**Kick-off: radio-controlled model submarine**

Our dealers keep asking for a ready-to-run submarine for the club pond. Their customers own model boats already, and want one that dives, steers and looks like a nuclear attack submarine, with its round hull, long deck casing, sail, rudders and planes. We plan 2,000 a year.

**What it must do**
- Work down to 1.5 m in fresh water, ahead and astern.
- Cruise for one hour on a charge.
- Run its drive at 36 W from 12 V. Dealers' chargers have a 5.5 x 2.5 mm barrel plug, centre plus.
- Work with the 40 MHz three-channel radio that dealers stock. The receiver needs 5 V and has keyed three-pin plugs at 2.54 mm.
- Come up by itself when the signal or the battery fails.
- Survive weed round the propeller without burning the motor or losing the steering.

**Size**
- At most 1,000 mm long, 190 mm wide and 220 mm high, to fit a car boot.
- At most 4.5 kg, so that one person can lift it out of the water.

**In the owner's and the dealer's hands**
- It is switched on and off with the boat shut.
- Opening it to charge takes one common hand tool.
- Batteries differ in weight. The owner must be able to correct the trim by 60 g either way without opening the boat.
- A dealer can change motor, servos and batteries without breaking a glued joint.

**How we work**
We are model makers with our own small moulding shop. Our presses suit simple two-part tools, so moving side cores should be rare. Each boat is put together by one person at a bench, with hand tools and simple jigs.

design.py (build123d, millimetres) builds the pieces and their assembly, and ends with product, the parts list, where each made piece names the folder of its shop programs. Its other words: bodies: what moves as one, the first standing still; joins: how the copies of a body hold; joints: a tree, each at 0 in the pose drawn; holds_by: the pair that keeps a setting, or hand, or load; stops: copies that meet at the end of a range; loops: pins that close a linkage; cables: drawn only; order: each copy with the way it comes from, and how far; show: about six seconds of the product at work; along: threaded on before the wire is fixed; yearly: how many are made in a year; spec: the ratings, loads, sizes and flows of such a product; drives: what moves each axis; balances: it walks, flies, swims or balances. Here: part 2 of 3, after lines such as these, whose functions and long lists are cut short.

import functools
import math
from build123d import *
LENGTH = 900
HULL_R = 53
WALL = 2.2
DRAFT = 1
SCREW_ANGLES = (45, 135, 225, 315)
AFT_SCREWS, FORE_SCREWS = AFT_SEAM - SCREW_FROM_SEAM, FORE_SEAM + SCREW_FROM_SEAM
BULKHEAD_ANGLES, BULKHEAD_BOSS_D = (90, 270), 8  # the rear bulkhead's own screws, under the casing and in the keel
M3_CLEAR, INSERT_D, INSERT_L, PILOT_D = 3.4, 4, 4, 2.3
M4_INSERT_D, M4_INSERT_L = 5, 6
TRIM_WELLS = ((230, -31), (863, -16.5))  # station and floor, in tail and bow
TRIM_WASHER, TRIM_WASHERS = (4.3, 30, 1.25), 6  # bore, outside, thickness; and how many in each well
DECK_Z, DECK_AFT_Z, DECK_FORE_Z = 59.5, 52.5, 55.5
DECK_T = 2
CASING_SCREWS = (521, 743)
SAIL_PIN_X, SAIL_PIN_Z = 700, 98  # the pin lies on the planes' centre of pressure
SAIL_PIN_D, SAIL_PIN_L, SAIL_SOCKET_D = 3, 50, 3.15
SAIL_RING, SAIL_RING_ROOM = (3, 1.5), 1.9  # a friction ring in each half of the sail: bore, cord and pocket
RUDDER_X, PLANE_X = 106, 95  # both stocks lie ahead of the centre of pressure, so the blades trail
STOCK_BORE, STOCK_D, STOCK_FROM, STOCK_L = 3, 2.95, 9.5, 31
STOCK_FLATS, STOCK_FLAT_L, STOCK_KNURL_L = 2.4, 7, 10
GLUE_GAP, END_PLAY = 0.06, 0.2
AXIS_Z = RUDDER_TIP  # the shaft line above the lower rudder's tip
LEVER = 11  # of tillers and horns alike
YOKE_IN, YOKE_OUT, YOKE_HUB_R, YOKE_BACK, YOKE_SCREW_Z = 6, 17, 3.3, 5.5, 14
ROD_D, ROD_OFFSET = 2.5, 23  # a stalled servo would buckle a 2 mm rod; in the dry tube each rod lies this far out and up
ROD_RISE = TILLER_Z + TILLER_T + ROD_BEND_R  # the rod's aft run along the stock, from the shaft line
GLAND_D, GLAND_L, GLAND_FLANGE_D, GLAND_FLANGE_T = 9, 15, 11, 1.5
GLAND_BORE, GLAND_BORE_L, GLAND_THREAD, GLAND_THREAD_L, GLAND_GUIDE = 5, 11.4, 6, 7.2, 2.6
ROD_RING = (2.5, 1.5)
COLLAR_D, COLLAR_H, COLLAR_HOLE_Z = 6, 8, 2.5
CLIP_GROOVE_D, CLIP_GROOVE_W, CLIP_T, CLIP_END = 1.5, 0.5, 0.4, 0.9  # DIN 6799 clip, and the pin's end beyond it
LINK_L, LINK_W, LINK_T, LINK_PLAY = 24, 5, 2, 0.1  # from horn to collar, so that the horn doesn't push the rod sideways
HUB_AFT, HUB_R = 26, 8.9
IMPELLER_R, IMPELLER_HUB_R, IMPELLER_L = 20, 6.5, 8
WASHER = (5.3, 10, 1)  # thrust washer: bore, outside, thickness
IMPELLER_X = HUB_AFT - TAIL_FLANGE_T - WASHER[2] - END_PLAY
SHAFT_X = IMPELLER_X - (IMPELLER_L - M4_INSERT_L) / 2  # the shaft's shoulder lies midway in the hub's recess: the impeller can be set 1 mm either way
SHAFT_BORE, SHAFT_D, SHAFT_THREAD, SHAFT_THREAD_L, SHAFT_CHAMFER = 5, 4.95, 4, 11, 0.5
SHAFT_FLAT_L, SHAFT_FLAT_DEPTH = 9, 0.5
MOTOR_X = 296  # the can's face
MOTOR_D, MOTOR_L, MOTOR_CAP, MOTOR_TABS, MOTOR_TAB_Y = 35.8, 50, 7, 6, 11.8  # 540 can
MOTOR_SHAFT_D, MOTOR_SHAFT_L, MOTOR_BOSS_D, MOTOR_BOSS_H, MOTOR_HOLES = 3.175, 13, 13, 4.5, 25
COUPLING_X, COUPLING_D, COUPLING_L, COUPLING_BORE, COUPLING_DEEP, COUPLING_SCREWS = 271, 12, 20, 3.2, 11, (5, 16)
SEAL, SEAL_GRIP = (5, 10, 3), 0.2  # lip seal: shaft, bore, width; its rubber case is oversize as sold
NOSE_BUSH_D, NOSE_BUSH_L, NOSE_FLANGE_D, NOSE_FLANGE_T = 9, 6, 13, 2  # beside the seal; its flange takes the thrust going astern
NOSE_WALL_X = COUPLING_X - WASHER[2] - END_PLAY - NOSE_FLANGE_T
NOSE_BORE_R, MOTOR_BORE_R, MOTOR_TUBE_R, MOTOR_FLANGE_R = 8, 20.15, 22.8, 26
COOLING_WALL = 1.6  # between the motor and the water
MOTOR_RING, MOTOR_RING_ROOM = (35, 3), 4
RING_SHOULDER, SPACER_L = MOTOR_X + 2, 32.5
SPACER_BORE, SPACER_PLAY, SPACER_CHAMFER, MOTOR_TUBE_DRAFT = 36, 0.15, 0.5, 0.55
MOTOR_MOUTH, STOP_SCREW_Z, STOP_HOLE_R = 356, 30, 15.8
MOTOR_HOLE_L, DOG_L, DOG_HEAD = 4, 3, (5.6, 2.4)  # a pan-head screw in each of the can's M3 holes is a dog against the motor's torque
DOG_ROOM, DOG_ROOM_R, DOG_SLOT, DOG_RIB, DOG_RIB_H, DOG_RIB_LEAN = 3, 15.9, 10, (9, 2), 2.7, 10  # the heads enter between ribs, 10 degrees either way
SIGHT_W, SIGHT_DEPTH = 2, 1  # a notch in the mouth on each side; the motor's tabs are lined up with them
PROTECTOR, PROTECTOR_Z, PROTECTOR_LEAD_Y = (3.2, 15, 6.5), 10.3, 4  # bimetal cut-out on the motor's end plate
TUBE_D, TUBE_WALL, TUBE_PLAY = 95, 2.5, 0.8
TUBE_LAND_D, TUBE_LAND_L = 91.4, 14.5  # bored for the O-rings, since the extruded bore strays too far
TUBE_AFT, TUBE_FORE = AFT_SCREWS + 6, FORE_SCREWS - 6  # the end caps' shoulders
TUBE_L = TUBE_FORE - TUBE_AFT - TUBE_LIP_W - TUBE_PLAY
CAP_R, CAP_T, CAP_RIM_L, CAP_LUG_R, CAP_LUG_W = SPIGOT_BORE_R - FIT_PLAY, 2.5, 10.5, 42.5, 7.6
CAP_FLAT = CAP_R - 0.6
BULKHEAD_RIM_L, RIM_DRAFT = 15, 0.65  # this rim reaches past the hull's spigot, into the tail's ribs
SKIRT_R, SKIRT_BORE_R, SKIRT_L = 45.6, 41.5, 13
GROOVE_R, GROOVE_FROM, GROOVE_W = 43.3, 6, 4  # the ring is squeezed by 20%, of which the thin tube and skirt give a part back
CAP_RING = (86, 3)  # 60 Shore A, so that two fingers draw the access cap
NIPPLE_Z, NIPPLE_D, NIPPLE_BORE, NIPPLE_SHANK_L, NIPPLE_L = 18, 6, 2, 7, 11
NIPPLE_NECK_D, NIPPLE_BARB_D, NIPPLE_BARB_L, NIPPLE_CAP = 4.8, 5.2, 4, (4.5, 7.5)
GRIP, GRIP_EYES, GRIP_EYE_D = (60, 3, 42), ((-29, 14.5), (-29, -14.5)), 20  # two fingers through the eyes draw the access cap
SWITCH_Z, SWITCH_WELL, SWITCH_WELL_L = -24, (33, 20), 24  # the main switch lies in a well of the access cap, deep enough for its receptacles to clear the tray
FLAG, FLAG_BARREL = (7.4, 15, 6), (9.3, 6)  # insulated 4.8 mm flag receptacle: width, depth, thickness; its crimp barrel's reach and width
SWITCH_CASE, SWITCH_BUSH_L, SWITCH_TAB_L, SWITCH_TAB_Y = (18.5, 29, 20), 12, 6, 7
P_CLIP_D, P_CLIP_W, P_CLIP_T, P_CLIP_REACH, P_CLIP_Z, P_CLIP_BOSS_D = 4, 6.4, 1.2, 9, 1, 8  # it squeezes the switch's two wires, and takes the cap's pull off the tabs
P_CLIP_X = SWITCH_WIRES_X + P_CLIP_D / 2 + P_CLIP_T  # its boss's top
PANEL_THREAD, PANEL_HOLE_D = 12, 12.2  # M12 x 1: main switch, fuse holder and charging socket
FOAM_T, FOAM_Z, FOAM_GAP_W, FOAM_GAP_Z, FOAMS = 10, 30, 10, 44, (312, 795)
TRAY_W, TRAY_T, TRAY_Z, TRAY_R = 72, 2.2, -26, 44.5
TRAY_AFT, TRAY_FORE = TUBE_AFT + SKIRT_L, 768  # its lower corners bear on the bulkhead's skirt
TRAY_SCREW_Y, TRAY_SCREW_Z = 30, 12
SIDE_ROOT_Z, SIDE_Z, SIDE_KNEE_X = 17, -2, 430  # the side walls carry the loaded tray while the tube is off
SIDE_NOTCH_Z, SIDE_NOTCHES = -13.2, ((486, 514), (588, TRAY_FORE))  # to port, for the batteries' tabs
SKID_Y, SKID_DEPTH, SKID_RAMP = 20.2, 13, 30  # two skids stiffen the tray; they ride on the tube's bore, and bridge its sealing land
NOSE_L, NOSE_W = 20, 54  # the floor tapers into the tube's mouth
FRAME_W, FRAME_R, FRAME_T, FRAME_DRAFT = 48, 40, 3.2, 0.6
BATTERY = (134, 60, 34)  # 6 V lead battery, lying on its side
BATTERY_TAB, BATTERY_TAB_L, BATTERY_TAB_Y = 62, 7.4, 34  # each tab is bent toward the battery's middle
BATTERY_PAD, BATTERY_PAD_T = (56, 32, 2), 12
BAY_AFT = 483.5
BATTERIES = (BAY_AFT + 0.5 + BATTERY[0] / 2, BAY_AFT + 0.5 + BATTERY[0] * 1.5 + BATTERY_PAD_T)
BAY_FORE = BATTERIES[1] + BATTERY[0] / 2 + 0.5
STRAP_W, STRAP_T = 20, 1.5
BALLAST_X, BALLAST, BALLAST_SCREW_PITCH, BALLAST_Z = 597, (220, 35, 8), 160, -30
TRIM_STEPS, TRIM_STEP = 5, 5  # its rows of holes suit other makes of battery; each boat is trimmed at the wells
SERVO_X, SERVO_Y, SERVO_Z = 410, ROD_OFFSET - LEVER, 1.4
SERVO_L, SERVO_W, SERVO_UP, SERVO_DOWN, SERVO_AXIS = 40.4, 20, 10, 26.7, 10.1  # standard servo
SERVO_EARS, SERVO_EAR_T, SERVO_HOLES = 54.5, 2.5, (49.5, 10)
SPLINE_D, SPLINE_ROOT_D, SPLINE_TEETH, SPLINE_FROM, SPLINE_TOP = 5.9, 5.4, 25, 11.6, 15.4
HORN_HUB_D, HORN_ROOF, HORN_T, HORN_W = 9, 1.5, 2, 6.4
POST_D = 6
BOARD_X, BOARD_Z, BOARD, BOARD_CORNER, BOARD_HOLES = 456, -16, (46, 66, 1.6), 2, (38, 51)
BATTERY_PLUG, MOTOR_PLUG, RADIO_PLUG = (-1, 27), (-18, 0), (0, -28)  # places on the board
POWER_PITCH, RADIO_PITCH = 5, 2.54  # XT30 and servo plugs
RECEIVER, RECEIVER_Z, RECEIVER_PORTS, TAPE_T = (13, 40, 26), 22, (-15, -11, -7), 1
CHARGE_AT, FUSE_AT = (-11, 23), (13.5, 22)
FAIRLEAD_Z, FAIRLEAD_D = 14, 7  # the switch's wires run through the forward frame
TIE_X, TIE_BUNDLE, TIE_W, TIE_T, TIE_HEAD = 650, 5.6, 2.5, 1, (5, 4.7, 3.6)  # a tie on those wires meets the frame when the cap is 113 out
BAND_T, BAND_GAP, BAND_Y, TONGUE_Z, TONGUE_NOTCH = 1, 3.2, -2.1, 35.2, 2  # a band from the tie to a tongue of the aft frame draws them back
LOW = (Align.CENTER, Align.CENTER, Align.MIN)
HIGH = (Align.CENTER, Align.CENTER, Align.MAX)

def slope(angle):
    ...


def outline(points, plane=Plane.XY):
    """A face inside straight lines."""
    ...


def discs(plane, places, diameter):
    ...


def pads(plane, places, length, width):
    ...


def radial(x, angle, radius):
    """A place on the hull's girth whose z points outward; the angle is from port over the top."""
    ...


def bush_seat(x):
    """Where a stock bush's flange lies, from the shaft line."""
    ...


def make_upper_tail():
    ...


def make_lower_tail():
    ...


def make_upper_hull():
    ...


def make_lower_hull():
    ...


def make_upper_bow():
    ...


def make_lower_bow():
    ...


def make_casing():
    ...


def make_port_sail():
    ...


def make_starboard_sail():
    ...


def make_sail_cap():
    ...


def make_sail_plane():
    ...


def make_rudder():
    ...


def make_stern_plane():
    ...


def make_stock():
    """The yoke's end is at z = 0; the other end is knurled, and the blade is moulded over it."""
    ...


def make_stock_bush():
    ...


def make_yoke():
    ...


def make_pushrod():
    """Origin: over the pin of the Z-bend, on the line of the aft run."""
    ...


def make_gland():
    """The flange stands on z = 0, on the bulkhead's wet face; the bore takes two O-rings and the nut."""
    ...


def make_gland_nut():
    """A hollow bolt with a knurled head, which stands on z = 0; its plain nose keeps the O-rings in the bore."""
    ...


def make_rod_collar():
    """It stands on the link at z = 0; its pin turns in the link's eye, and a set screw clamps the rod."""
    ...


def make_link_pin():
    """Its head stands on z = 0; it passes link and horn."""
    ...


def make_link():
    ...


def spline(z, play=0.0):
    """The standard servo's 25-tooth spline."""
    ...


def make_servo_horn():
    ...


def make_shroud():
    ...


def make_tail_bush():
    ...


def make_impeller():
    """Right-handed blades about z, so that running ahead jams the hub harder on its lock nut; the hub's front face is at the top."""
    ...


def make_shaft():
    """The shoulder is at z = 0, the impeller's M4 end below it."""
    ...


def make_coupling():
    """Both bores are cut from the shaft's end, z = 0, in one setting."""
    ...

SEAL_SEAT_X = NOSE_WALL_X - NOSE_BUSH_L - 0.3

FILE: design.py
def motor_tube_moulding():
    """A cup behind the bulkhead: the motor's seat, the dogs' and the coupling's room, the bush's seat and the seal's pocket."""
    wet, nose_end, seat, floor = TUBE_AFT - CAP_T, SEAL_SEAT_X - SEAL[2] - 0.3, MOTOR_X, MOTOR_X - DOG_ROOM
    lean, bush, pocket = slope(MOTOR_TUBE_DRAFT), NOSE_BUSH_D / 2, SEAL[1] / 2
    inside = [(MOTOR_MOUTH, MOTOR_BORE_R + 1), (MOTOR_MOUTH - 1, MOTOR_BORE_R + lean * (MOTOR_MOUTH - 1 - RING_SHOULDER)), (RING_SHOULDER, MOTOR_BORE_R), (RING_SHOULDER, MOTOR_D / 2 + 0.4),
              (seat, MOTOR_D / 2 + 0.3), (seat, DOG_ROOM_R + 0.2), (floor, DOG_ROOM_R), (floor, NOSE_BORE_R + 0.4), (NOSE_WALL_X, NOSE_BORE_R), (NOSE_WALL_X, bush + 0.5),
              (NOSE_WALL_X - 0.7, bush - 0.2), (SEAL_SEAT_X, bush - 0.3), (SEAL_SEAT_X, pocket), (nose_end + 0.4, pocket), (nose_end, pocket + 0.3)]
    outside = [(nose_end, pocket + WALL), (NOSE_WALL_X - 2 * WALL, pocket + WALL + 0.1), (NOSE_WALL_X - 1, NOSE_BORE_R + WALL), (floor - WALL - 1, NOSE_BORE_R + WALL + 0.4), (floor - WALL, NOSE_BORE_R + WALL + 1.4),
               (floor - WALL, DOG_ROOM_R + 0.7), (RING_SHOULDER - 1.5, MOTOR_BORE_R + COOLING_WALL), (wet - 2, MOTOR_BORE_R + COOLING_WALL + lean * (wet - RING_SHOULDER)),
               (wet - 2, MOTOR_FLANGE_R), (wet, MOTOR_FLANGE_R), (wet, MOTOR_TUBE_R), (MOTOR_MOUTH - 0.5, MOTOR_TUBE_R - 0.1), (MOTOR_MOUTH, MOTOR_TUBE_R - 0.5)]
    with BuildPart() as tube:
        revolve(outline([(x - TUBE_AFT, r) for x, r in inside + outside]), Axis.X)
        ribs = [(a * (MOTOR_HOLES - 1) / 2, b * (DOG_SLOT + DOG_RIB[1]) / 2) for a in (1, -1) for b in (1, -1)]
        extrude(pads(Plane.YZ.offset(floor - TUBE_AFT), ribs, *DOG_RIB), DOG_RIB_H, taper=DOG_RIB_LEAN)
        mouth = MOTOR_MOUTH - TUBE_AFT
        extrude(outline([(mouth, -SIGHT_W / 2), (mouth, SIGHT_W / 2), (mouth - SIGHT_DEPTH, 0)], Plane.XZ), MOTOR_FLANGE_R, both=True, mode=Mode.SUBTRACT)
    return tube.part


def make_motor_tube():
    with BuildPart() as tube:
        add(motor_tube_moulding())
        extrude(discs(Plane.YZ.offset(SEAL_SEAT_X - TUBE_AFT), [(0, 0)], NOSE_BUSH_D), NOSE_WALL_X - SEAL_SEAT_X, mode=Mode.SUBTRACT)  # H7
    return tube.part


def spacer_radius(z):
    """It follows the motor tube's drafted bore."""
    return MOTOR_BORE_R - SPACER_PLAY + slope(MOTOR_TUBE_DRAFT) * (MOTOR_RING_ROOM + z)


def make_ring_spacer():
    """Greased inside and out, it leads the can's heat to the motor tube's wet wall."""
    bore = SPACER_BORE / 2
    with BuildPart() as spacer:
        revolve(outline([(bore, 0), (spacer_radius(0), 0), (spacer_radius(SPACER_L), SPACER_L), (bore + SPACER_CHAMFER, SPACER_L), (bore, SPACER_L - SPACER_CHAMFER)], Plane.XZ), Axis.Z)
    return spacer.part


def make_motor_stop():
    """It lies on the motor tube's mouth at x = 0, backs the front O-ring and stops the motor 0.2 behind its end cap."""
    deep, stop = RING_SHOULDER + 2 * MOTOR_RING_ROOM + SPACER_L - MOTOR_MOUTH, MOTOR_X + MOTOR_L + END_PLAY - MOTOR_MOUTH
    bore = MOTOR_D / 2 + 0.3
    with BuildPart() as ring:
        revolve(outline([(deep, bore + 0.15), (deep, MOTOR_BORE_R - 0.3), (deep + 0.6, MOTOR_BORE_R + 0.1), (0, MOTOR_BORE_R + 0.35), (0, MOTOR_TUBE_R + 1), (WALL, MOTOR_TUBE_R + 1),
                         (WALL, bore + 0.25), (stop + WALL, bore), (stop + WALL, STOP_HOLE_R), (stop, STOP_HOLE_R), (stop, bore)]), Axis.X)
        with BuildSketch(Plane.YZ):
            SlotCenterToCenter(2 * STOP_SCREW_Z, 9, rotation=90)
            Circle(MOTOR_TUBE_R, mode=Mode.SUBTRACT)
            with Locations((0, STOP_SCREW_Z), (0, -STOP_SCREW_Z)):
                Circle(M3_CLEAR / 2, mode=Mode.SUBTRACT)
        extrude(amount=WALL)
    return ring.part


# Dry compartment

BULKHEAD_LUGS = SCREW_ANGLES + BULKHEAD_ANGLES


def end_cap_blank(stock, rim, lugs):
    """The shoulder is at x = 0; the skirt enters the tube toward +x, and the rim with its lugs lies on the wet side."""
    with BuildPart() as cap:
        revolve(outline([(0, 0), (0, SKIRT_BORE_R - 1), (1, SKIRT_BORE_R), (SKIRT_L, SKIRT_BORE_R + 0.2), (SKIRT_L, SKIRT_R + stock / 3), (0, SKIRT_R + stock), (0, CAP_R),
                         (-rim, CAP_R - rim * slope(RIM_DRAFT)), (-rim, CAP_R - 2), (-CAP_T, CAP_R - 2.2), (-CAP_T, 0)]), Axis.X)
        with BuildSketch(Plane.YZ.offset(-CAP_T)):
            with Locations(*[Rotation(0, 0, angle) * Location(((CAP_LUG_R + CAP_R - 1) / 2, 0)) for angle in lugs]):
                Rectangle(CAP_R - 1 - CAP_LUG_R, CAP_LUG_W)
        extrude(amount=rim - CAP_T, dir=(-1, 0, 0), taper=DRAFT)
        split(bisect_by=Plane((0, CAP_FLAT, 0), z_dir=(slope(DRAFT), -1, 0)))  # a flat keeps the gate's scar clear of the hull
    return cap.part


SKIRT_LEAD = (1.5, 0.6)  # lead-in: length and depth
CAP_SCREW_X = AFT_SCREWS - TUBE_AFT


def machined_cap(moulding, lugs):
    with BuildPart() as cap:
        add(moulding)
        revolve(outline([(GROOVE_FROM, GROOVE_R), (GROOVE_FROM + GROOVE_W, GROOVE_R), (GROOVE_FROM + GROOVE_W, CAP_R), (GROOVE_FROM, CAP_R)]), Axis.X, mode=Mode.SUBTRACT)
        revolve(outline([(SKIRT_L - 2 * SKIRT_LEAD[0], SKIRT_R + SKIRT_LEAD[1]), (SKIRT_L + SKIRT_LEAD[0], SKIRT_R - 2 * SKIRT_LEAD[1]), (SKIRT_L + SKIRT_LEAD[0], CAP_R)]), Axis.X, mode=Mode.SUBTRACT)
        with Locations(*[radial(CAP_SCREW_X, angle, CAP_R + 1) for angle in lugs]):
            Cylinder(INSERT_D / 2, CAP_R + 2 - CAP_LUG_R, align=HIGH, mode=Mode.SUBTRACT)
    return cap.part


GLANDS = [(ROD_OFFSET, ROD_OFFSET), (-ROD_OFFSET, ROD_OFFSET)]
STOP_SCREWS = [(0, STOP_SCREW_Z), (0, -STOP_SCREW_Z)]
TRAY_SCREWS = [(a * TRAY_SCREW_Y, b * TRAY_SCREW_Z) for b in (-1, 1) for a in (1, -1)]
WEB_T = 1.6


def tray_lean(z):
    """How far the draft has drawn in the tray's upright faces at a height."""
    return (z - TRAY_Z) * slope(FRAME_DRAFT)


def bulkhead_moulding(stock=0.0):
    dry, wet, collar = Plane.YZ, Plane.YZ.offset(-CAP_T), MOTOR_MOUTH - TUBE_AFT
    with BuildPart() as bulkhead:
        add(end_cap_blank(stock, BULKHEAD_RIM_L, BULKHEAD_LUGS))
        with BuildSketch(dry):  # a web ties each of the tray's posts to collar and skirt
            with Locations(*[Rotation(0, 0, math.degrees(math.atan2(z, y))) * Location(((MOTOR_TUBE_R + SKIRT_BORE_R + 2) / 2, 0)) for y, z in TRAY_SCREWS]):
                Rectangle(SKIRT_BORE_R - MOTOR_TUBE_R, WEB_T)
        extrude(amount=collar - 1, taper=DRAFT)
        extrude(discs(dry, [(0, 0)], 2 * MOTOR_TUBE_R + 4.2), collar, taper=DRAFT)
        extrude(discs(dry, GLANDS, GLAND_D + 3.6), collar, taper=DRAFT)
        for places, height in ((STOP_SCREWS, collar), *(([(y, z)], TRAY_AFT - TUBE_AFT + tray_lean(z)) for y, z in TRAY_SCREWS)):
            extrude(discs(dry, places, POST_D + 0.6), height, taper=DRAFT)
            extrude(discs(dry.offset(height), places, PILOT_D), height + 0.5, dir=(-1, 0, 0), taper=FRAME_DRAFT, mode=Mode.SUBTRACT)
        extrude(discs(wet, [(0, 0)], 2 * MOTOR_TUBE_R + 0.1), CAP_T + collar, taper=MOTOR_TUBE_DRAFT, mode=Mode.SUBTRACT)  # follows the motor tube's draft
        extrude(discs(wet, GLANDS, GLAND_D - 0.4), CAP_T + collar, taper=DRAFT, mode=Mode.SUBTRACT)
    return bulkhead.part


def make_rear_bulkhead():
    with BuildPart() as bulkhead:
        add(machined_cap(bulkhead_moulding(), BULKHEAD_LUGS))
        extrude(discs(Plane.YZ, GLANDS, GLAND_D), SKIRT_L, both=True, mode=Mode.SUBTRACT)
    return bulkhead.part


def switch_well(wall=0.0):
    """The room for the main switch's case, or that room with a wall round it."""
    with BuildPart() as well:
        with BuildSketch(Plane.YZ):
            with Locations((0, SWITCH_Z)):
                RectangleRounded(SWITCH_WELL[0] + 2 * wall, SWITCH_WELL[1] + 2 * wall, 1.5 + wall)
        extrude(amount=SWITCH_WELL_L + wall, dir=(-1, 0, 0), taper=DRAFT)
    return well.part


def access_cap_moulding(stock=0.0):
    with BuildPart() as cap:
        add(end_cap_blank(stock, CAP_RIM_L, SCREW_ANGLES))
        extrude(discs(Plane.YZ, [(0, NIPPLE_Z)], NIPPLE_D + 3.6), NIPPLE_SHANK_L - CAP_T, taper=DRAFT)
        extrude(discs(Plane.YZ, [(0, NIPPLE_Z)], NIPPLE_D), NIPPLE_SHANK_L, both=True, mode=Mode.SUBTRACT)
        extrude(pads(Plane.YZ.offset(-CAP_T), [(0, 0)], *GRIP[:2]), GRIP[2], dir=(-1, 0, 0), taper=FRAME_DRAFT)
        fillet(cap.edges().filter_by(Axis.Z).group_by(Axis.X)[0], GRIP_EYE_D / 2)
        boss, height = [(-P_CLIP_REACH, P_CLIP_Z)], TUBE_FORE - P_CLIP_X
        extrude(discs(Plane.YZ, boss, P_CLIP_BOSS_D), height, taper=DRAFT)
        extrude(discs(Plane.YZ, boss, INSERT_D), height, mode=Mode.SUBTRACT)
        add(switch_well(CAP_T))
        add(switch_well(), mode=Mode.SUBTRACT)
        extrude(discs(Plane.YZ, [(0, SWITCH_Z)], PANEL_HOLE_D), SWITCH_WELL_L + CAP_T, dir=(-1, 0, 0), mode=Mode.SUBTRACT)
    return cap.part


def make_access_cap():
    with BuildPart() as cap:
        add(machined_cap(access_cap_moulding(), SCREW_ANGLES))
        extrude(discs(Plane.XY, GRIP_EYES, GRIP_EYE_D), GRIP[1], both=True, mode=Mode.SUBTRACT)
    return cap.part


TUBE_LEAD, TUBE_RUN_OUT = (2.5, 0.85), 1  # lead-in for the O-rings (length and depth), and the land's inner ramp


def make_dry_tube():
    r, land = TUBE_D / 2, TUBE_LAND_D / 2
    end = [(r - TUBE_WALL, TUBE_LAND_L + TUBE_RUN_OUT), (land, TUBE_LAND_L), (land, TUBE_LEAD[0]), (land + TUBE_LEAD[1], 0), (r, 0)]
    with BuildPart() as tube:
        revolve(outline(end + [(radius, TUBE_L - z) for radius, z in reversed(end)], Plane.XZ), Axis.Z)
    return tube.part


NIPPLE_FLANGE = (8, 1.5)  # diameter and thickness


def make_test_nipple():
    """The flange stands on z = 0, on the cap's wet face; a hose for the leak test goes over the barb."""
    shank, flange, neck, barb = (NIPPLE_D - GLUE_GAP) / 2, NIPPLE_FLANGE[0] / 2, NIPPLE_NECK_D / 2, NIPPLE_BARB_D / 2
    with BuildPart() as nipple:
        revolve(outline([(NIPPLE_BORE / 2, -NIPPLE_SHANK_L), (shank - 0.4, -NIPPLE_SHANK_L), (shank, 0.4 - NIPPLE_SHANK_L), (shank, 0), (flange, 0), (flange, NIPPLE_FLANGE[1]),
                         (neck, NIPPLE_FLANGE[1]), (neck, NIPPLE_L - NIPPLE_BARB_L), (barb, NIPPLE_L - NIPPLE_BARB_L), (barb, NIPPLE_L - 3), (barb - 0.6, NIPPLE_L), (NIPPLE_BORE / 2, NIPPLE_L)], Plane.XZ), Axis.Z)
    return nipple.part


def make_nipple_cap():
    with BuildPart() as cap:
        Cylinder(NIPPLE_CAP[1] / 2, NIPPLE_L, align=LOW)
        fillet(cap.edges().group_by(Axis.Z)[-1], 1.5)
        Cylinder(NIPPLE_CAP[0] / 2, NIPPLE_L - 1.5, align=LOW, mode=Mode.SUBTRACT)
    return cap.part


def make_trim_foam():
    with BuildPart() as foam:
        with BuildSketch():
            Circle(HULL_R - WALL)
            split(bisect_by=Plane.XZ.offset(-FOAM_Z), keep=Keep.BOTTOM)
            with Locations((0, HULL_R)):
                Rectangle(FOAM_GAP_W, 2 * (HULL_R - FOAM_GAP_Z), mode=Mode.SUBTRACT)  # air passes along the roof to the vent
        extrude(amount=FOAM_T)
    return foam.part


# Tray

SERVO_EAR_HOLES = [(SERVO_AXIS - SERVO_L / 2 + a * SERVO_HOLES[0] / 2, b * SERVO_HOLES[1] / 2) for a in (-1, 1) for b in (-1, 1)]
SERVO_POSTS = [(SERVO_X + x, side * SERVO_Y + y) for side in (1, -1) for x, y in SERVO_EAR_HOLES]
BOARD_POSTS = [(BOARD_X + a * BOARD_HOLES[0] / 2, b * BOARD_HOLES[1] / 2) for a in (-1, 1) for b in (-1, 1)]
BALLAST_SCREWS = [(BALLAST_X + a * BALLAST_SCREW_PITCH / 2, 0) for a in (-1, 1)]
FRAMES = (BAY_AFT - FRAME_T / 2, BAY_FORE + FRAME_T / 2)
PILOT_DEPTH, POST_CORE_D, TAB_T, TAB_W, CHEEK_L, CHEEK_T = 9, 3.2, 3.2, 12, 24, 2.2
STRAP_SLOT, BATTERY_RIB, BATTERY_RIB_X, BATTERY_PLAY = (24, 3), (1.6, 10), 44, 0.4


def frame_face(z):
    """Half of a frame's thickness at a height."""
    return FRAME_T / 2 - tray_lean(z)


def tray_side(side):
    """A side wall, deepest at the bulkhead; the port one (1) is notched."""
    above, fore = SIDE_ROOT_Z + 1, TRAY_FORE - NOSE_L
    with BuildPart() as wall:
        extrude(pads(Plane.XY.offset(TRAY_Z), [((TRAY_AFT + fore) / 2, side * (TRAY_W - TRAY_T) / 2)], fore - TRAY_AFT, TRAY_T), SIDE_ROOT_Z - TRAY_Z, taper=FRAME_DRAFT)
        cuts = [[(TRAY_AFT + 2 * TAB_T, above), (TRAY_AFT + 2 * TAB_T, SIDE_ROOT_Z), (SIDE_KNEE_X, SIDE_Z), (TRAY_FORE, SIDE_Z), (TRAY_FORE, above)]]
        if side > 0:
            ramp = SIDE_Z - SIDE_NOTCH_Z
            cuts += [[(start - ramp, SIDE_Z), (start, SIDE_NOTCH_Z), (end, SIDE_NOTCH_Z), (end + ramp, SIDE_Z)] for start, end in SIDE_NOTCHES]
        for points in cuts:
            extrude(outline(points, Plane.XZ), TRAY_W, both=True, mode=Mode.SUBTRACT)
    return wall.part


def strap_windows():
    """Where the straps pass the skids; each is cored through the floor."""
    places = [(x, side * SKID_Y) for x in BATTERIES for side in (1, -1)]
    with BuildPart() as windows:
        extrude(pads(Plane.XY.offset(TRAY_Z), places, STRAP_SLOT[0], TRAY_T + 1.4), TRAY_T + STRAP_T + 0.5, dir=(0, 0, -1), taper=5)
    return windows.part


@functools.cache
def tray_moulding():
    floor, under = Plane.XY.offset(TRAY_Z), Plane.XY.offset(TRAY_Z - TRAY_T)
    rib_from, rib_to = BATTERY[1] / 2 + BATTERY_PLAY, (TRAY_W - TRAY_T) / 2
    with BuildPart() as tray:
        with BuildSketch(under):
            port = [(TRAY_AFT, TRAY_W / 2), (TRAY_FORE - NOSE_L, TRAY_W / 2), (TRAY_FORE, NOSE_W / 2)]
            add(outline([(x, -y) for x, y in port] + port[::-1]))
            with Locations(*[(x, side * (BATTERY[1] + STRAP_SLOT[1]) / 2) for x in BATTERIES for side in (1, -1)]):
                RectangleRounded(*STRAP_SLOT, 1, mode=Mode.SUBTRACT)
        extrude(amount=TRAY_T)
        extrude(pads(under, [((TRAY_AFT + TRAY_FORE) / 2, side * SKID_Y) for side in (1, -1)], TRAY_FORE - TRAY_AFT, TRAY_T), SKID_DEPTH, dir=(0, 0, -1), taper=DRAFT)
        top, keel = TRAY_Z - TRAY_T, TRAY_Z - TRAY_T - SKID_DEPTH
        extrude(outline([(TRAY_FORE, top), (TRAY_FORE - SKID_RAMP, keel), (TRAY_FORE, keel)], Plane.XZ), TRAY_W, both=True, mode=Mode.SUBTRACT)
        extrude(discs(Plane.YZ, [(0, 0)], 2 * TRAY_R), LENGTH, mode=Mode.INTERSECT)  # the skids rest in the tube, either side of the ballast
        add(strap_windows(), mode=Mode.SUBTRACT)
        for side in (1, -1):
            add(tray_side(side))
            extrude(pads(floor, [(x + a * BATTERY_RIB_X, side * (rib_from + rib_to) / 2) for x in BATTERIES for a in (1, -1)], BATTERY_RIB[0], rib_to - rib_from), BATTERY_RIB[1], taper=DRAFT)
        with BuildPart(mode=Mode.PRIVATE) as brackets:  # a tab for each pair of screws, between the side wall and a cheek
            rise = SIDE_ROOT_Z - TRAY_Z
            extrude(pads(floor, [(TRAY_AFT + TAB_T / 2, side * (TRAY_W - TAB_W) / 2) for side in (1, -1)], TAB_T, TAB_W), rise, taper=FRAME_DRAFT)
            extrude(pads(floor, [(TRAY_AFT + CHEEK_L / 2, side * (TRAY_W / 2 - TAB_W + CHEEK_T / 2)) for side in (1, -1)], CHEEK_L, CHEEK_T), rise, taper=FRAME_DRAFT)
            split(bisect_by=Plane((TRAY_AFT + CHEEK_L, 0, TRAY_Z + 1), z_dir=(-rise, 0, 2 * TAB_T - CHEEK_L)))
        add(brackets.part)
        with BuildPart(mode=Mode.PRIVATE) as frames:  # they end the battery bay, and carry the receiver, the fuse and the charging socket
            extrude(pads(floor, [(x, 0) for x in FRAMES], FRAME_T, FRAME_W), FRAME_R - TRAY_Z + 1, taper=FRAME_DRAFT)
            extrude(discs(Plane.YZ, [(0, 0)], 2 * FRAME_R), LENGTH, mode=Mode.INTERSECT)
            notches = [(FRAMES[0], BAND_Y + side * (BAND_GAP + TONGUE_NOTCH) / 2) for side in (1, -1)]
            extrude(pads(Plane.XY.offset(TONGUE_Z), notches, 2 * FRAME_T, TONGUE_NOTCH), FRAME_R - TONGUE_Z, taper=-DRAFT, mode=Mode.SUBTRACT)
        add(frames.part)
        extrude(discs(Plane.XY.offset(SERVO_Z), SERVO_POSTS, POST_D), SERVO_Z - TRAY_Z, dir=(0, 0, -1), taper=-FRAME_DRAFT)
        extrude(discs(Plane.XY.offset(BOARD_Z), BOARD_POSTS, POST_D), BOARD_Z - TRAY_Z, dir=(0, 0, -1), taper=-DRAFT)
        extrude(discs(under, BALLAST_SCREWS, 10), TRAY_Z - TRAY_T - BALLAST_Z, dir=(0, 0, -1))
        for places, top in ((SERVO_POSTS, SERVO_Z), (BOARD_POSTS, BOARD_Z)):
            extrude(discs(Plane.XY.offset(top), places, PILOT_D), PILOT_DEPTH + 1, dir=(0, 0, -1), mode=Mode.SUBTRACT)
            extrude(discs(Plane.XY.offset(top - PILOT_DEPTH), places, POST_CORE_D), top - PILOT_DEPTH - TRAY_Z + TRAY_T, dir=(0, 0, -1), taper=-FRAME_DRAFT, mode=Mode.SUBTRACT)
        with Locations(*[(x, y, TRAY_Z) for x, y in BALLAST_SCREWS]):
            CounterSinkHole(M3_CLEAR / 2, 3.45, TRAY_Z - BALLAST_Z, counter_sink_angle=90)
    return tray.part


def make_tray():
    with BuildPart() as tray:
        add(tray_moulding())
        extrude(discs(Plane.YZ.offset(TRAY_AFT), TRAY_SCREWS, M3_CLEAR), TAB_T, mode=Mode.SUBTRACT)
        extrude(discs(Plane.YZ.offset(FRAMES[1]), [CHARGE_AT, FUSE_AT], PANEL_HOLE_D), FRAME_T, both=True, mode=Mode.SUBTRACT)
        extrude(discs(Plane.YZ.offset(FRAMES[1]), [(0, FAIRLEAD_Z)], FAIRLEAD_D), FRAME_T, both=True, mode=Mode.SUBTRACT)
    return tray.part


BALLAST_HOLES = [(a * BALLAST_SCREW_PITCH / 2 + (k - TRIM_STEPS // 2) * TRIM_STEP, 0) for a in (-1, 1) for k in range(TRIM_STEPS)]


def make_ballast_bar():
    with BuildPart() as bar:
        Box(*BALLAST, align=HIGH)
        with Locations(*BALLAST_HOLES):
            Hole(1.5)  # M3
    return bar.part


def make_battery_pad():
    with BuildPart() as pad:
        with BuildSketch():
            RectangleRounded(*BATTERY_PAD)
        extrude(amount=BATTERY_PAD_T)
    return pad.part


def power_pins(place, along_x):
    return [(place[0] + along_x * k * POWER_PITCH / 2, place[1] + (not along_x) * k * POWER_PITCH / 2) for k in (-1, 1)]


def make_controller_board():
    with BuildPart() as board:
        with BuildSketch():
            RectangleRounded(*BOARD[:2], BOARD_CORNER)
            with GridLocations(*BOARD_HOLES, 2, 2):
                Circle(1.6, mode=Mode.SUBTRACT)
            with Locations(*power_pins(BATTERY_PLUG, True), *power_pins(MOTOR_PLUG, False)):
                Circle(0.9, mode=Mode.SUBTRACT)
            with Locations(*[(RADIO_PLUG[0] + k * RADIO_PITCH, RADIO_PLUG[1]) for k in (-1, 0, 1)]):
                Circle(0.5, mode=Mode.SUBTRACT)
        extrude(amount=BOARD[2])
    return board.part


# Bought units

def make_motor():
    """The can's face is at z = 0, the shaft toward +z."""
    with BuildPart() as motor:
        Cylinder(MOTOR_D / 2, MOTOR_L - MOTOR_CAP, align=HIGH)
        fillet(motor.faces().sort_by(Axis.Z)[-1].edges(), 0.9)
        Cylinder(MOTOR_D / 2 - 0.5, MOTOR_L, align=HIGH)  # end cap
        Cylinder(MOTOR_BOSS_D / 2, MOTOR_BOSS_H, align=LOW)
        Cylinder(MOTOR_SHAFT_D / 2 + 0.02, 2 * MOTOR_L - 4, mode=Mode.SUBTRACT)
        with Locations((0, 0, -MOTOR_L)):
            Cylinder(MOTOR_BOSS_D / 2, MOTOR_TABS / 2, align=HIGH)  # rear bearing
            with GridLocations(0, 2 * MOTOR_TAB_Y, 1, 2):
                Box(3.6, 0.4, MOTOR_TABS, align=HIGH)
        with GridLocations(0, MOTOR_HOLES, 1, 2):
            Cylinder(1.5, MOTOR_HOLE_L, align=HIGH, mode=Mode.SUBTRACT)  # M3
    return motor.part


def make_motor_shaft():
    with BuildPart() as shaft:
        with Locations((0, 0, MOTOR_SHAFT_L)):
            Cylinder(MOTOR_SHAFT_D / 2, MOTOR_SHAFT_L + MOTOR_L - 2.1, align=HIGH)
        chamfer(shaft.edges().group_by(Axis.Z)[-1], 0.2)
    return shaft.part


def make_motor_protector():
    """It lies on x = 0."""
    with BuildPart() as protector:
        Box(*PROTECTOR, align=(Align.MIN, Align.CENTER, Align.CENTER))
        fillet(protector.edges().filter_by(Axis.X), 1)
    return protector.part


def make_nose_bush():
    """The flange stands on z = 0, the shank hangs below."""
    with BuildPart() as bush:
        Cylinder(NOSE_BUSH_D / 2, NOSE_BUSH_L, align=HIGH)
        Cylinder(NOSE_FLANGE_D / 2, NOSE_FLANGE_T, align=LOW)
        Cylinder(SHAFT_BORE / 2, 3 * NOSE_BUSH_L, mode=Mode.SUBTRACT)
        rims = bush.edges().filter_by(GeomType.CIRCLE).group_by(Axis.Z)
        chamfer(rims[0] + rims[-1], 0.3)
    return bush.part


def make_shaft_seal():
    """The lip faces the water at +z."""
    r, out, width = SEAL[0] / 2, (SEAL[1] + SEAL_GRIP) / 2, SEAL[2]
    with BuildPart() as seal:
        revolve(outline([(r + 0.6, 0), (out, 0), (out, width - 0.3), (out - 0.2, width), (out - 0.7, width), (out - 0.7, 0.9), (r + 1.1, 0.9), (r + 0.9, width - 0.2), (r + 0.4, width - 0.2),
                         (r - 0.12, width - 0.8), (r - 0.12, width - 1.1), (r + 0.5, 0.8)], Plane.XZ), Axis.Z)
    return seal.part

def make_servo():
    """The ears' underside is at z = 0, and the output turns about z."""
    middle = SERVO_AXIS - SERVO_L / 2
    with BuildPart() as case:
        with BuildSketch(Plane.XY.offset(-SERVO_DOWN)):
            with Locations((middle, 0)):
                RectangleRounded(SERVO_L, SERVO_W, 1)
        extrude(amount=SERVO_DOWN + SERVO_UP)
        with BuildSketch():
            with Locations((middle, 0)):
                RectangleRounded(SERVO_EARS, SERVO_W, 1.6)
            with Locations(*SERVO_EAR_HOLES):
                Circle(M3_CLEAR / 2, mode=Mode.SUBTRACT)  # inside the eyelets
        extrude(amount=SERVO_EAR_T)
        with BuildSketch(Plane.XY.offset(SERVO_UP)):
            Circle(6.5)
            with Locations((-8, 0)):
                Circle(5)
        extrude(amount=SPLINE_FROM - SERVO_UP)
        with Locations((0, 0, SPLINE_FROM)):
            Cylinder(SPLINE_D / 2 + 0.03, 8, align=HIGH, mode=Mode.SUBTRACT)
    return case.part


def make_servo_output():
    with BuildPart() as output:
        extrude(spline(SPLINE_FROM), SPLINE_TOP - SPLINE_FROM, dir=(0, 0, 1))
        with Locations((0, 0, SPLINE_FROM)):
            Cylinder(SPLINE_D / 2, 7.95, align=HIGH)
        with Locations((0, 0, SPLINE_TOP)):
            Cylinder(1.5, 6, align=HIGH, mode=Mode.SUBTRACT)
    return output.part


def make_battery():
    """It lies on z = 0 with its 4.8 mm tabs to port."""
    with BuildPart() as battery:
        Box(*BATTERY, align=LOW)
        fillet(battery.edges().filter_by(Axis.Y), 1.5)
        foot, blade, leg, tip = BATTERY[1] / 2, BATTERY_TAB_Y, BATTERY_TAB, BATTERY_TAB - BATTERY_TAB_L
        for a in (1, -1):
            bent = [(leg + 0.4, foot), (leg + 0.4, blade + 0.4), (tip, blade + 0.4), (tip, blade - 0.4), (leg - 0.4, blade - 0.4), (leg - 0.4, foot)]
            extrude(outline([(a * x, y) for x, y in bent], Plane.XY.offset(BATTERY[2] / 2)), 4.8 / 2, both=True)
    return battery.part


def make_tab_receptacle():
    """An insulated flag receptacle; the tab enters along y, and the wire leaves along x."""
    with BuildPart() as receptacle:
        with BuildSketch():
            Rectangle(*FLAG[:2], align=(Align.CENTER, Align.MIN))
            with Locations((0, FLAG[1])):
                Rectangle(*FLAG_BARREL, align=(Align.MIN, Align.MAX))
        extrude(amount=FLAG[2] / 2, both=True)
        fillet(receptacle.edges().filter_by(Axis.X).group_by(Axis.Y)[-1], 2)
        Box(4.8, 7, 0.8 - 2 * PLUG_GRIP, align=(Align.CENTER, Align.MIN, Align.CENTER), mode=Mode.SUBTRACT)
    return receptacle.part


def make_p_clip():
    """Drawn shut: its legs lie on z = 0 along x, and its loop is round y."""
    r = P_CLIP_D / 2 + P_CLIP_T
    with BuildPart() as clip:
        with BuildSketch() as legs:
            Rectangle(P_CLIP_REACH + P_CLIP_BOSS_D / 2, P_CLIP_W, align=(Align.MIN, Align.CENTER))
            fillet(legs.vertices().group_by(Axis.X)[-1], 2.5)
            with Locations((P_CLIP_REACH, 0)):
                Circle(M3_CLEAR / 2, mode=Mode.SUBTRACT)
        extrude(amount=2 * P_CLIP_T)
        extrude(discs(Plane.XZ, [(0, r)], 2 * r), P_CLIP_W / 2, both=True)
        extrude(discs(Plane.XZ, [(0, r)], P_CLIP_D), P_CLIP_W / 2, both=True, mode=Mode.SUBTRACT)
    return clip.part


def make_cable_tie():
    """Closed round x with its tail cut off; the head lies to port."""
    r = TIE_BUNDLE / 2
    with BuildPart() as tie:
        with Locations((0, r + TIE_HEAD[2] / 2, r + TIE_T / 2)):
            Box(TIE_HEAD[1], TIE_HEAD[2], TIE_HEAD[0])
        fillet(tie.edges().filter_by(Axis.Y), 1)
        with BuildSketch(Plane.YZ):
            for size, mode in ((r + TIE_T, Mode.ADD), (r, Mode.SUBTRACT)):
                Circle(size, mode=mode)
                Rectangle(size, size, align=(Align.MIN, Align.MIN), mode=mode)
        extrude(amount=TIE_W / 2, both=True)
    return tie.part


BAND_ENDS = (Vector(FRAMES[0] - frame_face(TONGUE_Z), BAND_Y, TONGUE_Z + 0.8), Vector(TIE_X + TIE_W / 2, BAND_Y, FAIRLEAD_Z + 1.8))  # behind the tongue, and ahead of the tie


def make_return_band():
    """Stretched along x from the origin."""
    span = (BAND_ENDS[1] - BAND_ENDS[0]).length
    with BuildPart() as band:
        with BuildSketch():
            with Locations((span / 2, 0)):
                RectangleRounded(span + 2 * BAND_T, BAND_GAP + 2 * BAND_T, BAND_T)
                Rectangle(span, BAND_GAP, mode=Mode.SUBTRACT)
        extrude(amount=BAND_T / 2, both=True)
    return band.part


def make_strap():
    """Round a battery and the tray's floor, whose top is at z = 0."""
    with BuildPart() as strap:
        with BuildSketch(Plane.YZ):
            with Locations((0, (BATTERY[2] - TRAY_T) / 2)):
                RectangleRounded(BATTERY[1] + 2 * STRAP_T, BATTERY[2] + TRAY_T + 2 * STRAP_T, STRAP_T)
                Rectangle(BATTERY[1], BATTERY[2] + TRAY_T, mode=Mode.SUBTRACT)
        extrude(amount=STRAP_W / 2, both=True)
    return strap.part


def make_receiver():
    """Its back lies at x = 0; three keyed sockets open aft."""
    with BuildPart() as receiver:
        Box(*RECEIVER, align=(Align.MAX, Align.CENTER, Align.CENTER))
        fillet(receiver.edges().filter_by(Axis.X), 2)
        for y in RECEIVER_PORTS:
            extrude(Plane((-RECEIVER[0], y, 0), x_dir=(0, 0, 1), z_dir=(-1, 0, 0)) * radio_key(), 7, dir=(1, 0, 0), mode=Mode.SUBTRACT)
    return receiver.part


def make_receiver_tape():
    with BuildPart() as tape:
        Box(TAPE_T, RECEIVER[1] - 6, RECEIVER[2] - 4, align=(Align.MIN, Align.CENTER, Align.CENTER))
    return tape.part


PLUG_GRIP = 0.02  # a side


def radio_key(grip=0.0):
    x, y = 3.9 + grip, 1.3 + grip
    return outline([(-x, -y), (x, -y), (x, y - 0.7), (x - 0.7, y), (-x, y)])


def make_radio_plug():
    with BuildPart() as plug:
        extrude(radio_key(PLUG_GRIP), 14, dir=(0, 0, 1))
    return plug.part


def make_radio_socket():
    with BuildPart() as socket:
        Box(10, 4.8, 7, align=LOW)
        extrude(Plane.XY.offset(1.5) * radio_key(), 7, dir=(0, 0, 1), mode=Mode.SUBTRACT)
        with GridLocations(RADIO_PITCH, 0, 3, 1):
            Box(0.6, 0.6, 3, align=HIGH)
    return socket.part


def power_key(inset=0.0):
    """The XT30 outline: its cut corners let it in one way only."""
    x, y = 5.1 - inset, 2.6 - inset
    return outline([(-x, -y), (x - 1.4, -y), (x, 1.4 - y), (x, y - 1.4), (x - 1.4, y), (-x, y)])


def make_power_socket():
    with BuildPart() as socket:
        extrude(power_key(), 10.5, dir=(0, 0, 1))
        extrude(Plane.XY.offset(4.5) * power_key(0.6), 7, dir=(0, 0, 1), mode=Mode.SUBTRACT)
        with GridLocations(POWER_PITCH, 0, 2, 1):
            Cylinder(0.8, 3, align=HIGH)
    return socket.part


def make_power_plug():
    with BuildPart() as plug:
        extrude(power_key(), 7, dir=(0, 0, 1))
        extrude(power_key(0.6 - PLUG_GRIP), 6, dir=(0, 0, -1))
    return plug.part


SWITCH_RING, SWITCH_GROOVE = (13, 1.5), (6.3, 8.3, 1.15)  # panel seal, and its groove's radii and depth
TOGGLE_PIVOT, TOGGLE_L, TOGGLE_BALL_R, TOGGLE_TIP_R, TOGGLE_THROW = 7.8, 18.7, 3.9, 3, 13


def make_switch():
    """Its shoulder lies at z = 0, behind the panel."""
    inner, outer, deep = SWITCH_GROOVE
    with BuildPart() as body:
        Box(*SWITCH_CASE, align=HIGH)
        fillet(body.edges().filter_by(Axis.Z), 1.5)
        revolve(outline([(inner, 0), (outer, 0), (outer, -deep), (inner, -deep)], Plane.XZ), Axis.Z, mode=Mode.SUBTRACT)
        Cylinder(PANEL_THREAD / 2, SWITCH_BUSH_L, align=LOW)
        with Locations((0, 0, TOGGLE_PIVOT)):
            Sphere(TOGGLE_BALL_R + 0.05, mode=Mode.SUBTRACT)
            Cylinder(TOGGLE_BALL_R - 0.3, SWITCH_BUSH_L, align=LOW, mode=Mode.SUBTRACT)
        with Locations((0, SWITCH_TAB_Y, -SWITCH_CASE[2]), (0, -SWITCH_TAB_Y, -SWITCH_CASE[2])):
            Box(4.8, 0.8, SWITCH_TAB_L, align=HIGH)
    return body.part


def make_switch_lever():
    """It swings about the origin."""
    with BuildPart() as lever:
        Sphere(TOGGLE_BALL_R)
        Cone(TOGGLE_BALL_R / 2, TOGGLE_TIP_R - 0.1, TOGGLE_L, align=LOW)
        with Locations((0, 0, TOGGLE_L)):
            Sphere(TOGGLE_TIP_R)
    return lever.part


CHARGE_FLANGE, CHARGE_NECK_L, CHARGE_FLATS = (13.8, 2), 14, 11
CHARGE_MOUTH, CHARGE_PIN_D, CHARGE_TAG, CHARGE_SLEEVE_Y = (6.3, 10), 2.45, (2.2, 0.4, 4.5), -4  # for a 5.5 x 2.5 barrel plug, centre plus


def make_charging_socket():
    """The panel's front is at z = 0."""
    with BuildPart() as socket:
        Cylinder(PANEL_THREAD / 2, CHARGE_NECK_L, align=HIGH)
        Box(PANEL_THREAD, CHARGE_FLATS, 2 * CHARGE_NECK_L, mode=Mode.INTERSECT)
        Cylinder(CHARGE_FLANGE[0] / 2, CHARGE_FLANGE[1], align=LOW)
        chamfer(socket.edges().group_by(Axis.Z)[-1], 0.5)
        with Locations((0, 0, CHARGE_FLANGE[1] - CHARGE_MOUTH[1])):
            Cylinder(CHARGE_MOUTH[0] / 2, CHARGE_MOUTH[1], align=LOW, mode=Mode.SUBTRACT)
            Cylinder(CHARGE_PIN_D / 2, CHARGE_MOUTH[1] - 1, align=LOW)
        with Locations((0, 0, -CHARGE_NECK_L), (0, CHARGE_SLEEVE_Y, -CHARGE_NECK_L)):
            Box(*CHARGE_TAG, align=HIGH)
    return socket.part


FUSE_DEPTH, FUSE_TAB_Y = 24, 3


def make_fuse_holder():
    """The panel's front is at z = 0."""
    with BuildPart() as holder:
        revolve(outline([(0, 10), (5, 10), (5.5, 9.5), (5.5, 2), (7.5, 2), (7.5, 0), (PANEL_THREAD / 2, 0), (PANEL_THREAD / 2, -9), (5, -9), (5, -FUSE_DEPTH), (0, -FUSE_DEPTH)], Plane.XZ), Axis.Z)
        with Locations((0, FUSE_TAB_Y, -FUSE_DEPTH), (0, -FUSE_TAB_Y, -FUSE_DEPTH)):
            Box(4.8, 0.8, 6, align=HIGH)
    return holder.part


# Standard parts

def headed_screw(d, length, head_d, head_h, point=0.4):
    with BuildPart() as screw:
        Cylinder(head_d / 2, head_h, align=LOW)
        fillet(screw.edges().group_by(Axis.Z)[-1], 0.7 * head_h)
        revolve(outline([(0, 0), (d / 2, 0), (d / 2, point - length), (d / 2 - point / 2, -length), (0, -length)], Plane.XZ), Axis.Z)
        with BuildSketch(Plane.XY.offset(head_h)):
            RegularPolygon(1, 6, major_radius=False)
        extrude(amount=-0.65 * head_h, mode=Mode.SUBTRACT)
    return screw.part


def make_seam_screw():
    return headed_screw(3, 10, 5.7, 1.65)


def make_short_screw():
    return headed_screw(3, 6, 5.7, 1.65)


def make_trim_screw():
    return headed_screw(4, 20, 7.6, 2.2)


def make_dog_screw():
    return headed_screw(3, DOG_L, *DOG_HEAD)


def make_tapping_screw():
    return headed_screw(2.9, 9.5, 5.5, 2.4, 2.3)


def make_ballast_screw():
    with BuildPart() as screw:
        revolve(outline([(0, 0), (3.36, 0), (1.5, -1.86), (1.5, -11.7), (1.2, -12), (0, -12)], Plane.XZ), Axis.Z)
        with BuildSketch():
            RegularPolygon(1, 6, major_radius=False)
        extrude(amount=-1.3, mode=Mode.SUBTRACT)
    return screw.part


SET_SCREW_L = 4


def make_set_screw():
    with BuildPart() as screw:
        Cylinder(1.5, SET_SCREW_L, align=HIGH)
        chamfer(screw.edges().group_by(Axis.Z)[0], 0.35)
        with BuildSketch():
            RegularPolygon(0.75, 6, major_radius=False)
        extrude(amount=-1.5, mode=Mode.SUBTRACT)
    return screw.part


def sleeve(bore, outside, length, align=LOW):
    with BuildPart() as ring:
        Cylinder(outside / 2, length, align=align)
        Cylinder(bore / 2, length, align=align, mode=Mode.SUBTRACT)
    return ring.part


def hexagon_nut(d, across, height):
    with BuildPart() as nut:
        with BuildSketch():
            RegularPolygon(across / 2, 6, major_radius=False)
            Circle(d / 2, mode=Mode.SUBTRACT)
        extrude(amount=height)
    return nut.part


def o_ring(bore, cord):
    with BuildPart() as ring:
        Torus((bore + cord) / 2, cord / 2)
    return ring.part


def make_insert():
    return sleeve(3, INSERT_D, INSERT_L, HIGH)


def make_m4_insert():
    return sleeve(4, M4_INSERT_D, M4_INSERT_L, HIGH)


def make_trim_washer():
    return sleeve(*TRIM_WASHER, HIGH)


def make_thrust_washer():
    return sleeve(*WASHER)


def make_lock_nut():
    return hexagon_nut(SHAFT_THREAD, 7, 2)


def make_fuse_nut():
    return hexagon_nut(PANEL_THREAD, 14, 2.5)


def make_panel_nut():
    return hexagon_nut(PANEL_THREAD, 14, 2)


def make_sail_pin():
    with BuildPart() as pin:
        Cylinder(SAIL_PIN_D / 2, SAIL_PIN_L, align=LOW)
        chamfer(pin.edges().filter_by(GeomType.CIRCLE), 0.3)
    return pin.part


def make_e_clip():
    with BuildPart() as clip:
        with BuildSketch():
            Circle(2)
            Circle(CLIP_GROOVE_D / 2, mode=Mode.SUBTRACT)
            Rectangle(2, 1.28, align=(Align.MIN, Align.CENTER), mode=Mode.SUBTRACT)
        extrude(amount=CLIP_T)
    return clip.part


# Places

BOAT = Location((0, 0, AXIS_Z))
TO_BOW, TO_STERN = Rotation(0, 90, 0), Rotation(0, -90, 0)  # a piece's z turned along the shaft
TO_PORT, TO_STARBOARD, OVER = Rotation(-90, 0, 0), Rotation(90, 0, 0), Rotation(180, 0, 0)


def at(x, y=0, z=0):
    return BOAT * Location((x, y, z))


def point(x, y=0, z=0):
    return [x, y, z + AXIS_Z]


RUDDER_YOKE, PLANE_YOKE = at(RUDDER_X), at(PLANE_X) * TO_STARBOARD
YOKES = (RUDDER_YOKE, PLANE_YOKE)
STOCKS = [yoke * turn for yoke in YOKES for turn in (Location(), OVER)]
BUSH_SEATS = [bush_seat(x) for x in (RUDDER_X, RUDDER_X, PLANE_X, PLANE_X)]
SERVOS = [at(SERVO_X, SERVO_Y, SERVO_Z), at(SERVO_X, -SERVO_Y, SERVO_Z)]
HORNS = [servo * Rotation(0, 0, turn) for servo, turn in zip(SERVOS, (0, 180))]
COLLAR_X, PIN_Z = SERVO_X - LINK_L, ROD_OFFSET - COLLAR_HOLE_Z
COLLARS, LINK_PINS = ([at(x, y, PIN_Z) for y, _ in GLANDS] for x in (COLLAR_X, SERVO_X))
GLAND_SEATS = [at(TUBE_AFT - CAP_T, y, z) * TO_STERN for y, z in GLANDS]
CAPS = (at(TUBE_AFT), at(TUBE_FORE) * Rotation(0, 0, 180))
SEAM_SCREWS = [(x, angle) for x in (AFT_SCREWS, FORE_SCREWS) for angle in SCREW_ANGLES]
BOARD_TOP = BOARD_Z + BOARD[2]
POWER_SOCKETS = [at(BOARD_X + BATTERY_PLUG[0], BATTERY_PLUG[1], BOARD_TOP), at(BOARD_X + MOTOR_PLUG[0], MOTOR_PLUG[1], BOARD_TOP) * Rotation(0, 0, 90)]
RADIO_SOCKET = at(BOARD_X + RADIO_PLUG[0], RADIO_PLUG[1], BOARD_TOP)
RECEIVER_X = FRAMES[0] - frame_face(RECEIVER_Z) - TAPE_T
PANEL_FRONT = FRAMES[1] + frame_face(FUSE_AT[1] - PANEL_THREAD / 2)
PANEL_BACK = 2 * FRAMES[1] - PANEL_FRONT
BATTERY_TABS = [(x, a) for x in BATTERIES for a in (-1, 1)]  # each battery's station, and its aft or forward tab
TAB_Z = TRAY_Z + BATTERY[2] / 2

if __name__ == "__main__":
    stock, bush, yoke, rudder, stern_plane, pushrod = make_stock(), make_stock_bush(), make_yoke(), make_rudder(), make_stern_plane(), make_pushrod()
    set_screw, tapping_screw, seam_screw, short_screw, insert = make_set_screw(), make_tapping_screw(), make_seam_screw(), make_short_screw(), make_insert()
    sail_plane, washer, gland, gland_nut, collar, clip = make_sail_plane(), make_thrust_washer(), make_gland(), make_gland_nut(), make_rod_collar(), make_e_clip()
    servo, output, horn, battery, strap, receptacle = make_servo(), make_servo_output(), make_servo_horn(), make_battery(), make_strap(), make_tab_receptacle()
    foam, power_socket, power_plug, radio_plug, ballast_screw = make_trim_foam(), make_power_socket(), make_power_plug(), make_radio_plug(), make_ballast_screw()
    link, link_pin, panel_nut, dog_screw = make_link(), make_link_pin(), make_panel_nut(), make_dog_screw()
    m4_insert, trim_washer, trim_screw = make_m4_insert(), make_trim_washer(), make_trim_screw()
    cap_ring, motor_ring, rod_ring, sail_ring = o_ring(*CAP_RING), o_ring(*MOTOR_RING), o_ring(*ROD_RING), o_ring(*SAIL_RING)
    assembly = Compound(children=[
        BOAT * make_lower_hull(),  # Lower hull-1
        BOAT * make_upper_hull(),  # Upper hull-1
        BOAT * make_lower_tail(),  # Lower tail-1
        BOAT * make_upper_tail(),  # Upper tail-1
        BOAT * make_lower_bow(),  # Lower bow-1
        BOAT * make_upper_bow(),  # Upper bow-1
        *[at(x) * Location(Plane.YZ) * foam for x in FOAMS],  # Trim foam
        *[BOAT * radial(x, angle, HULL_R) * seam_screw for x, angle in SEAM_SCREWS],  # Seam screw
        *[BOAT * radial(x, angle, CAP_R - 0.2) * insert for x, angle in SEAM_SCREWS],  # Insert
        *[at(x, 0, DECK_Z - DECK_T) * insert for x in CASING_SCREWS],  # Insert
        *[BOAT * radial(AFT_SCREWS, angle, CAP_R - 0.2) * insert for angle in BULKHEAD_ANGLES],  # Insert
        *[BOAT * radial(AFT_SCREWS, angle, HULL_R) * seam_screw for angle in BULKHEAD_ANGLES],  # Bulkhead screw
        *[at(x, 0, floor) * OVER * m4_insert for x, floor in TRIM_WELLS],  # Trim insert
        *[at(x, 0, floor - k * TRIM_WASHER[2]) * trim_washer for x, floor in TRIM_WELLS for k in range(TRIM_WASHERS)],  # Trim washer
        *[at(x, 0, floor - TRIM_WASHERS * TRIM_WASHER[2]) * OVER * trim_screw for x, floor in TRIM_WELLS],  # Trim screw
        BOAT * make_casing(),  # Casing-1
        *[at(x, 0, DECK_Z) * short_screw for x in CASING_SCREWS],  # Casing screw
        BOAT * make_port_sail(),  # Port sail-1
        BOAT * make_starboard_sail(),  # Starboard sail-1
        BOAT * make_sail_cap(),  # Sail cap-1
        *[at(SAIL_PIN_X, 0, SAIL_PIN_Z) * turn * sail_plane for turn in (Location(), OVER)],  # Sail plane
        at(SAIL_PIN_X, -SAIL_PIN_L / 2, SAIL_PIN_Z) * TO_PORT * make_sail_pin(),  # Sail pin-1
        *[at(SAIL_PIN_X, side * SAIL_RING_ROOM / 2, SAIL_PIN_Z) * TO_PORT * sail_ring for side in (1, -1)],  # Friction ring
        *[place * rudder for place in STOCKS[:2]],  # Rudder
        *[place * stern_plane for place in STOCKS[2:]],  # Stern plane
        *[place * Location((0, 0, STOCK_FROM)) * stock for place in STOCKS],  # Stock
        *[place * Location((0, 0, seat)) * bush for place, seat in zip(STOCKS, BUSH_SEATS)],  # Stock bush
        *[place * yoke for place in YOKES],  # Yoke
        *[place * Location((0, -STOCK_FLATS / 2 - SET_SCREW_L, side * YOKE_SCREW_Z)) * TO_STARBOARD * set_screw for place in YOKES for side in (1, -1)],  # Set screw
        *[place * Location((0, LEVER, ROD_RISE)) * pushrod for place in YOKES],  # Pushrod
        BOAT * make_shroud(),  # Shroud-1
        at(HUB_AFT) * TO_STERN * make_tail_bush(),  # Tail bush-1
        at(IMPELLER_X - IMPELLER_L) * TO_BOW * make_impeller(),  # Impeller-1
        at(IMPELLER_X - IMPELLER_L + M4_INSERT_L) * TO_BOW * m4_insert,  # Impeller insert-1
        at(IMPELLER_X - IMPELLER_L) * TO_STERN * make_lock_nut(),  # Lock nut-1
        at(IMPELLER_X + END_PLAY / 2) * TO_BOW * washer,  # Thrust washer-1
        at(NOSE_WALL_X + NOSE_FLANGE_T + END_PLAY / 2) * TO_BOW * washer,  # Astern washer-1
        at(NOSE_WALL_X) * TO_BOW * make_nose_bush(),  # Nose bush-1
        at(SHAFT_X) * TO_BOW * make_shaft(),  # Propeller shaft-1
        at(COUPLING_X) * TO_BOW * make_coupling(),  # Coupling-1
        *[at(COUPLING_X + x, y + SET_SCREW_L) * TO_PORT * set_screw for x, y in zip(COUPLING_SCREWS, (SHAFT_D / 2 - SHAFT_FLAT_DEPTH, MOTOR_SHAFT_D / 2))],  # Set screw
        at(MOTOR_X) * TO_STERN * make_motor(),  # Motor-1
        at(MOTOR_X) * TO_STERN * make_motor_shaft(),  # Motor shaft-1
        *[at(MOTOR_X, side * MOTOR_HOLES / 2) * TO_STERN * dog_screw for side in (1, -1)],  # Dog screw
        at(MOTOR_X + MOTOR_L, 0, PROTECTOR_Z) * make_motor_protector(),  # Motor protector-1
        at(TUBE_AFT) * make_motor_tube(),  # Motor tube-1
        at(SEAL_SEAT_X) * TO_STERN * make_shaft_seal(),  # Shaft seal-1
        *[at(RING_SHOULDER + MOTOR_RING_ROOM / 2 + k * (MOTOR_RING_ROOM + SPACER_L)) * TO_BOW * motor_ring for k in (0, 1)],  # Motor O-ring
        at(RING_SHOULDER + MOTOR_RING_ROOM) * TO_BOW * make_ring_spacer(),  # Ring spacer-1
        at(MOTOR_MOUTH) * make_motor_stop(),  # Motor stop-1
        *[at(MOTOR_MOUTH + WALL, y, z) * TO_BOW * tapping_screw for y, z in STOP_SCREWS],  # Tapping screw
        CAPS[0] * make_rear_bulkhead(),  # Rear bulkhead-1
        CAPS[1] * make_access_cap(),  # Access cap-1
        *[cap * Location((GROOVE_FROM + GROOVE_W / 2, 0, 0)) * TO_BOW * cap_ring for cap in CAPS],  # Cap O-ring
        at(TUBE_AFT) * TO_BOW * make_dry_tube(),  # Dry tube-1
        at(TUBE_FORE + CAP_T, 0, NIPPLE_Z) * TO_BOW * make_test_nipple(),  # Test nipple-1
        at(TUBE_FORE + CAP_T + NIPPLE_FLANGE[1], 0, NIPPLE_Z) * TO_BOW * make_nipple_cap(),  # Nipple cap-1
        *[seat * gland for seat in GLAND_SEATS],  # Gland
        *[seat * Location((0, 0, GLAND_FLANGE_T)) * gland_nut for seat in GLAND_SEATS],  # Gland nut
        *[seat * Location((0, 0, GLAND_FLANGE_T - GLAND_BORE_L + 1 + 1.9 * k)) * rod_ring for seat in GLAND_SEATS for k in (0, 1)],  # Rod O-ring
        BOAT * make_tray(),  # Tray-1
        *[at(TRAY_AFT + TAB_T - tray_lean(z - POST_D / 2), y, z) * TO_BOW * tapping_screw for y, z in TRAY_SCREWS],  # Tapping screw
        at(BALLAST_X, 0, BALLAST_Z) * make_ballast_bar(),  # Ballast bar-1
        *[at(x, y, TRAY_Z - 0.09) * ballast_screw for x, y in BALLAST_SCREWS],  # Ballast screw
        *[place * servo for place in SERVOS],  # Servo
        *[place * output for place in HORNS],  # Servo output
        *[at(x, y, SERVO_Z + SERVO_EAR_T) * tapping_screw for x, y in SERVO_POSTS],  # Tapping screw
        *[place * Location((0, 0, SPLINE_TOP)) * horn for place in HORNS],  # Servo horn
        *[place * Location((0, 0, SPLINE_TOP + HORN_ROOF)) * short_screw for place in HORNS],  # Horn screw
        *[place * collar for place in COLLARS],  # Rod collar
        *[at(SERVO_X - LINK_L / 2, y, PIN_Z - LINK_PLAY - LINK_T) * link for y, _ in GLANDS],  # Link
        *[place * link_pin for place in LINK_PINS],  # Link pin
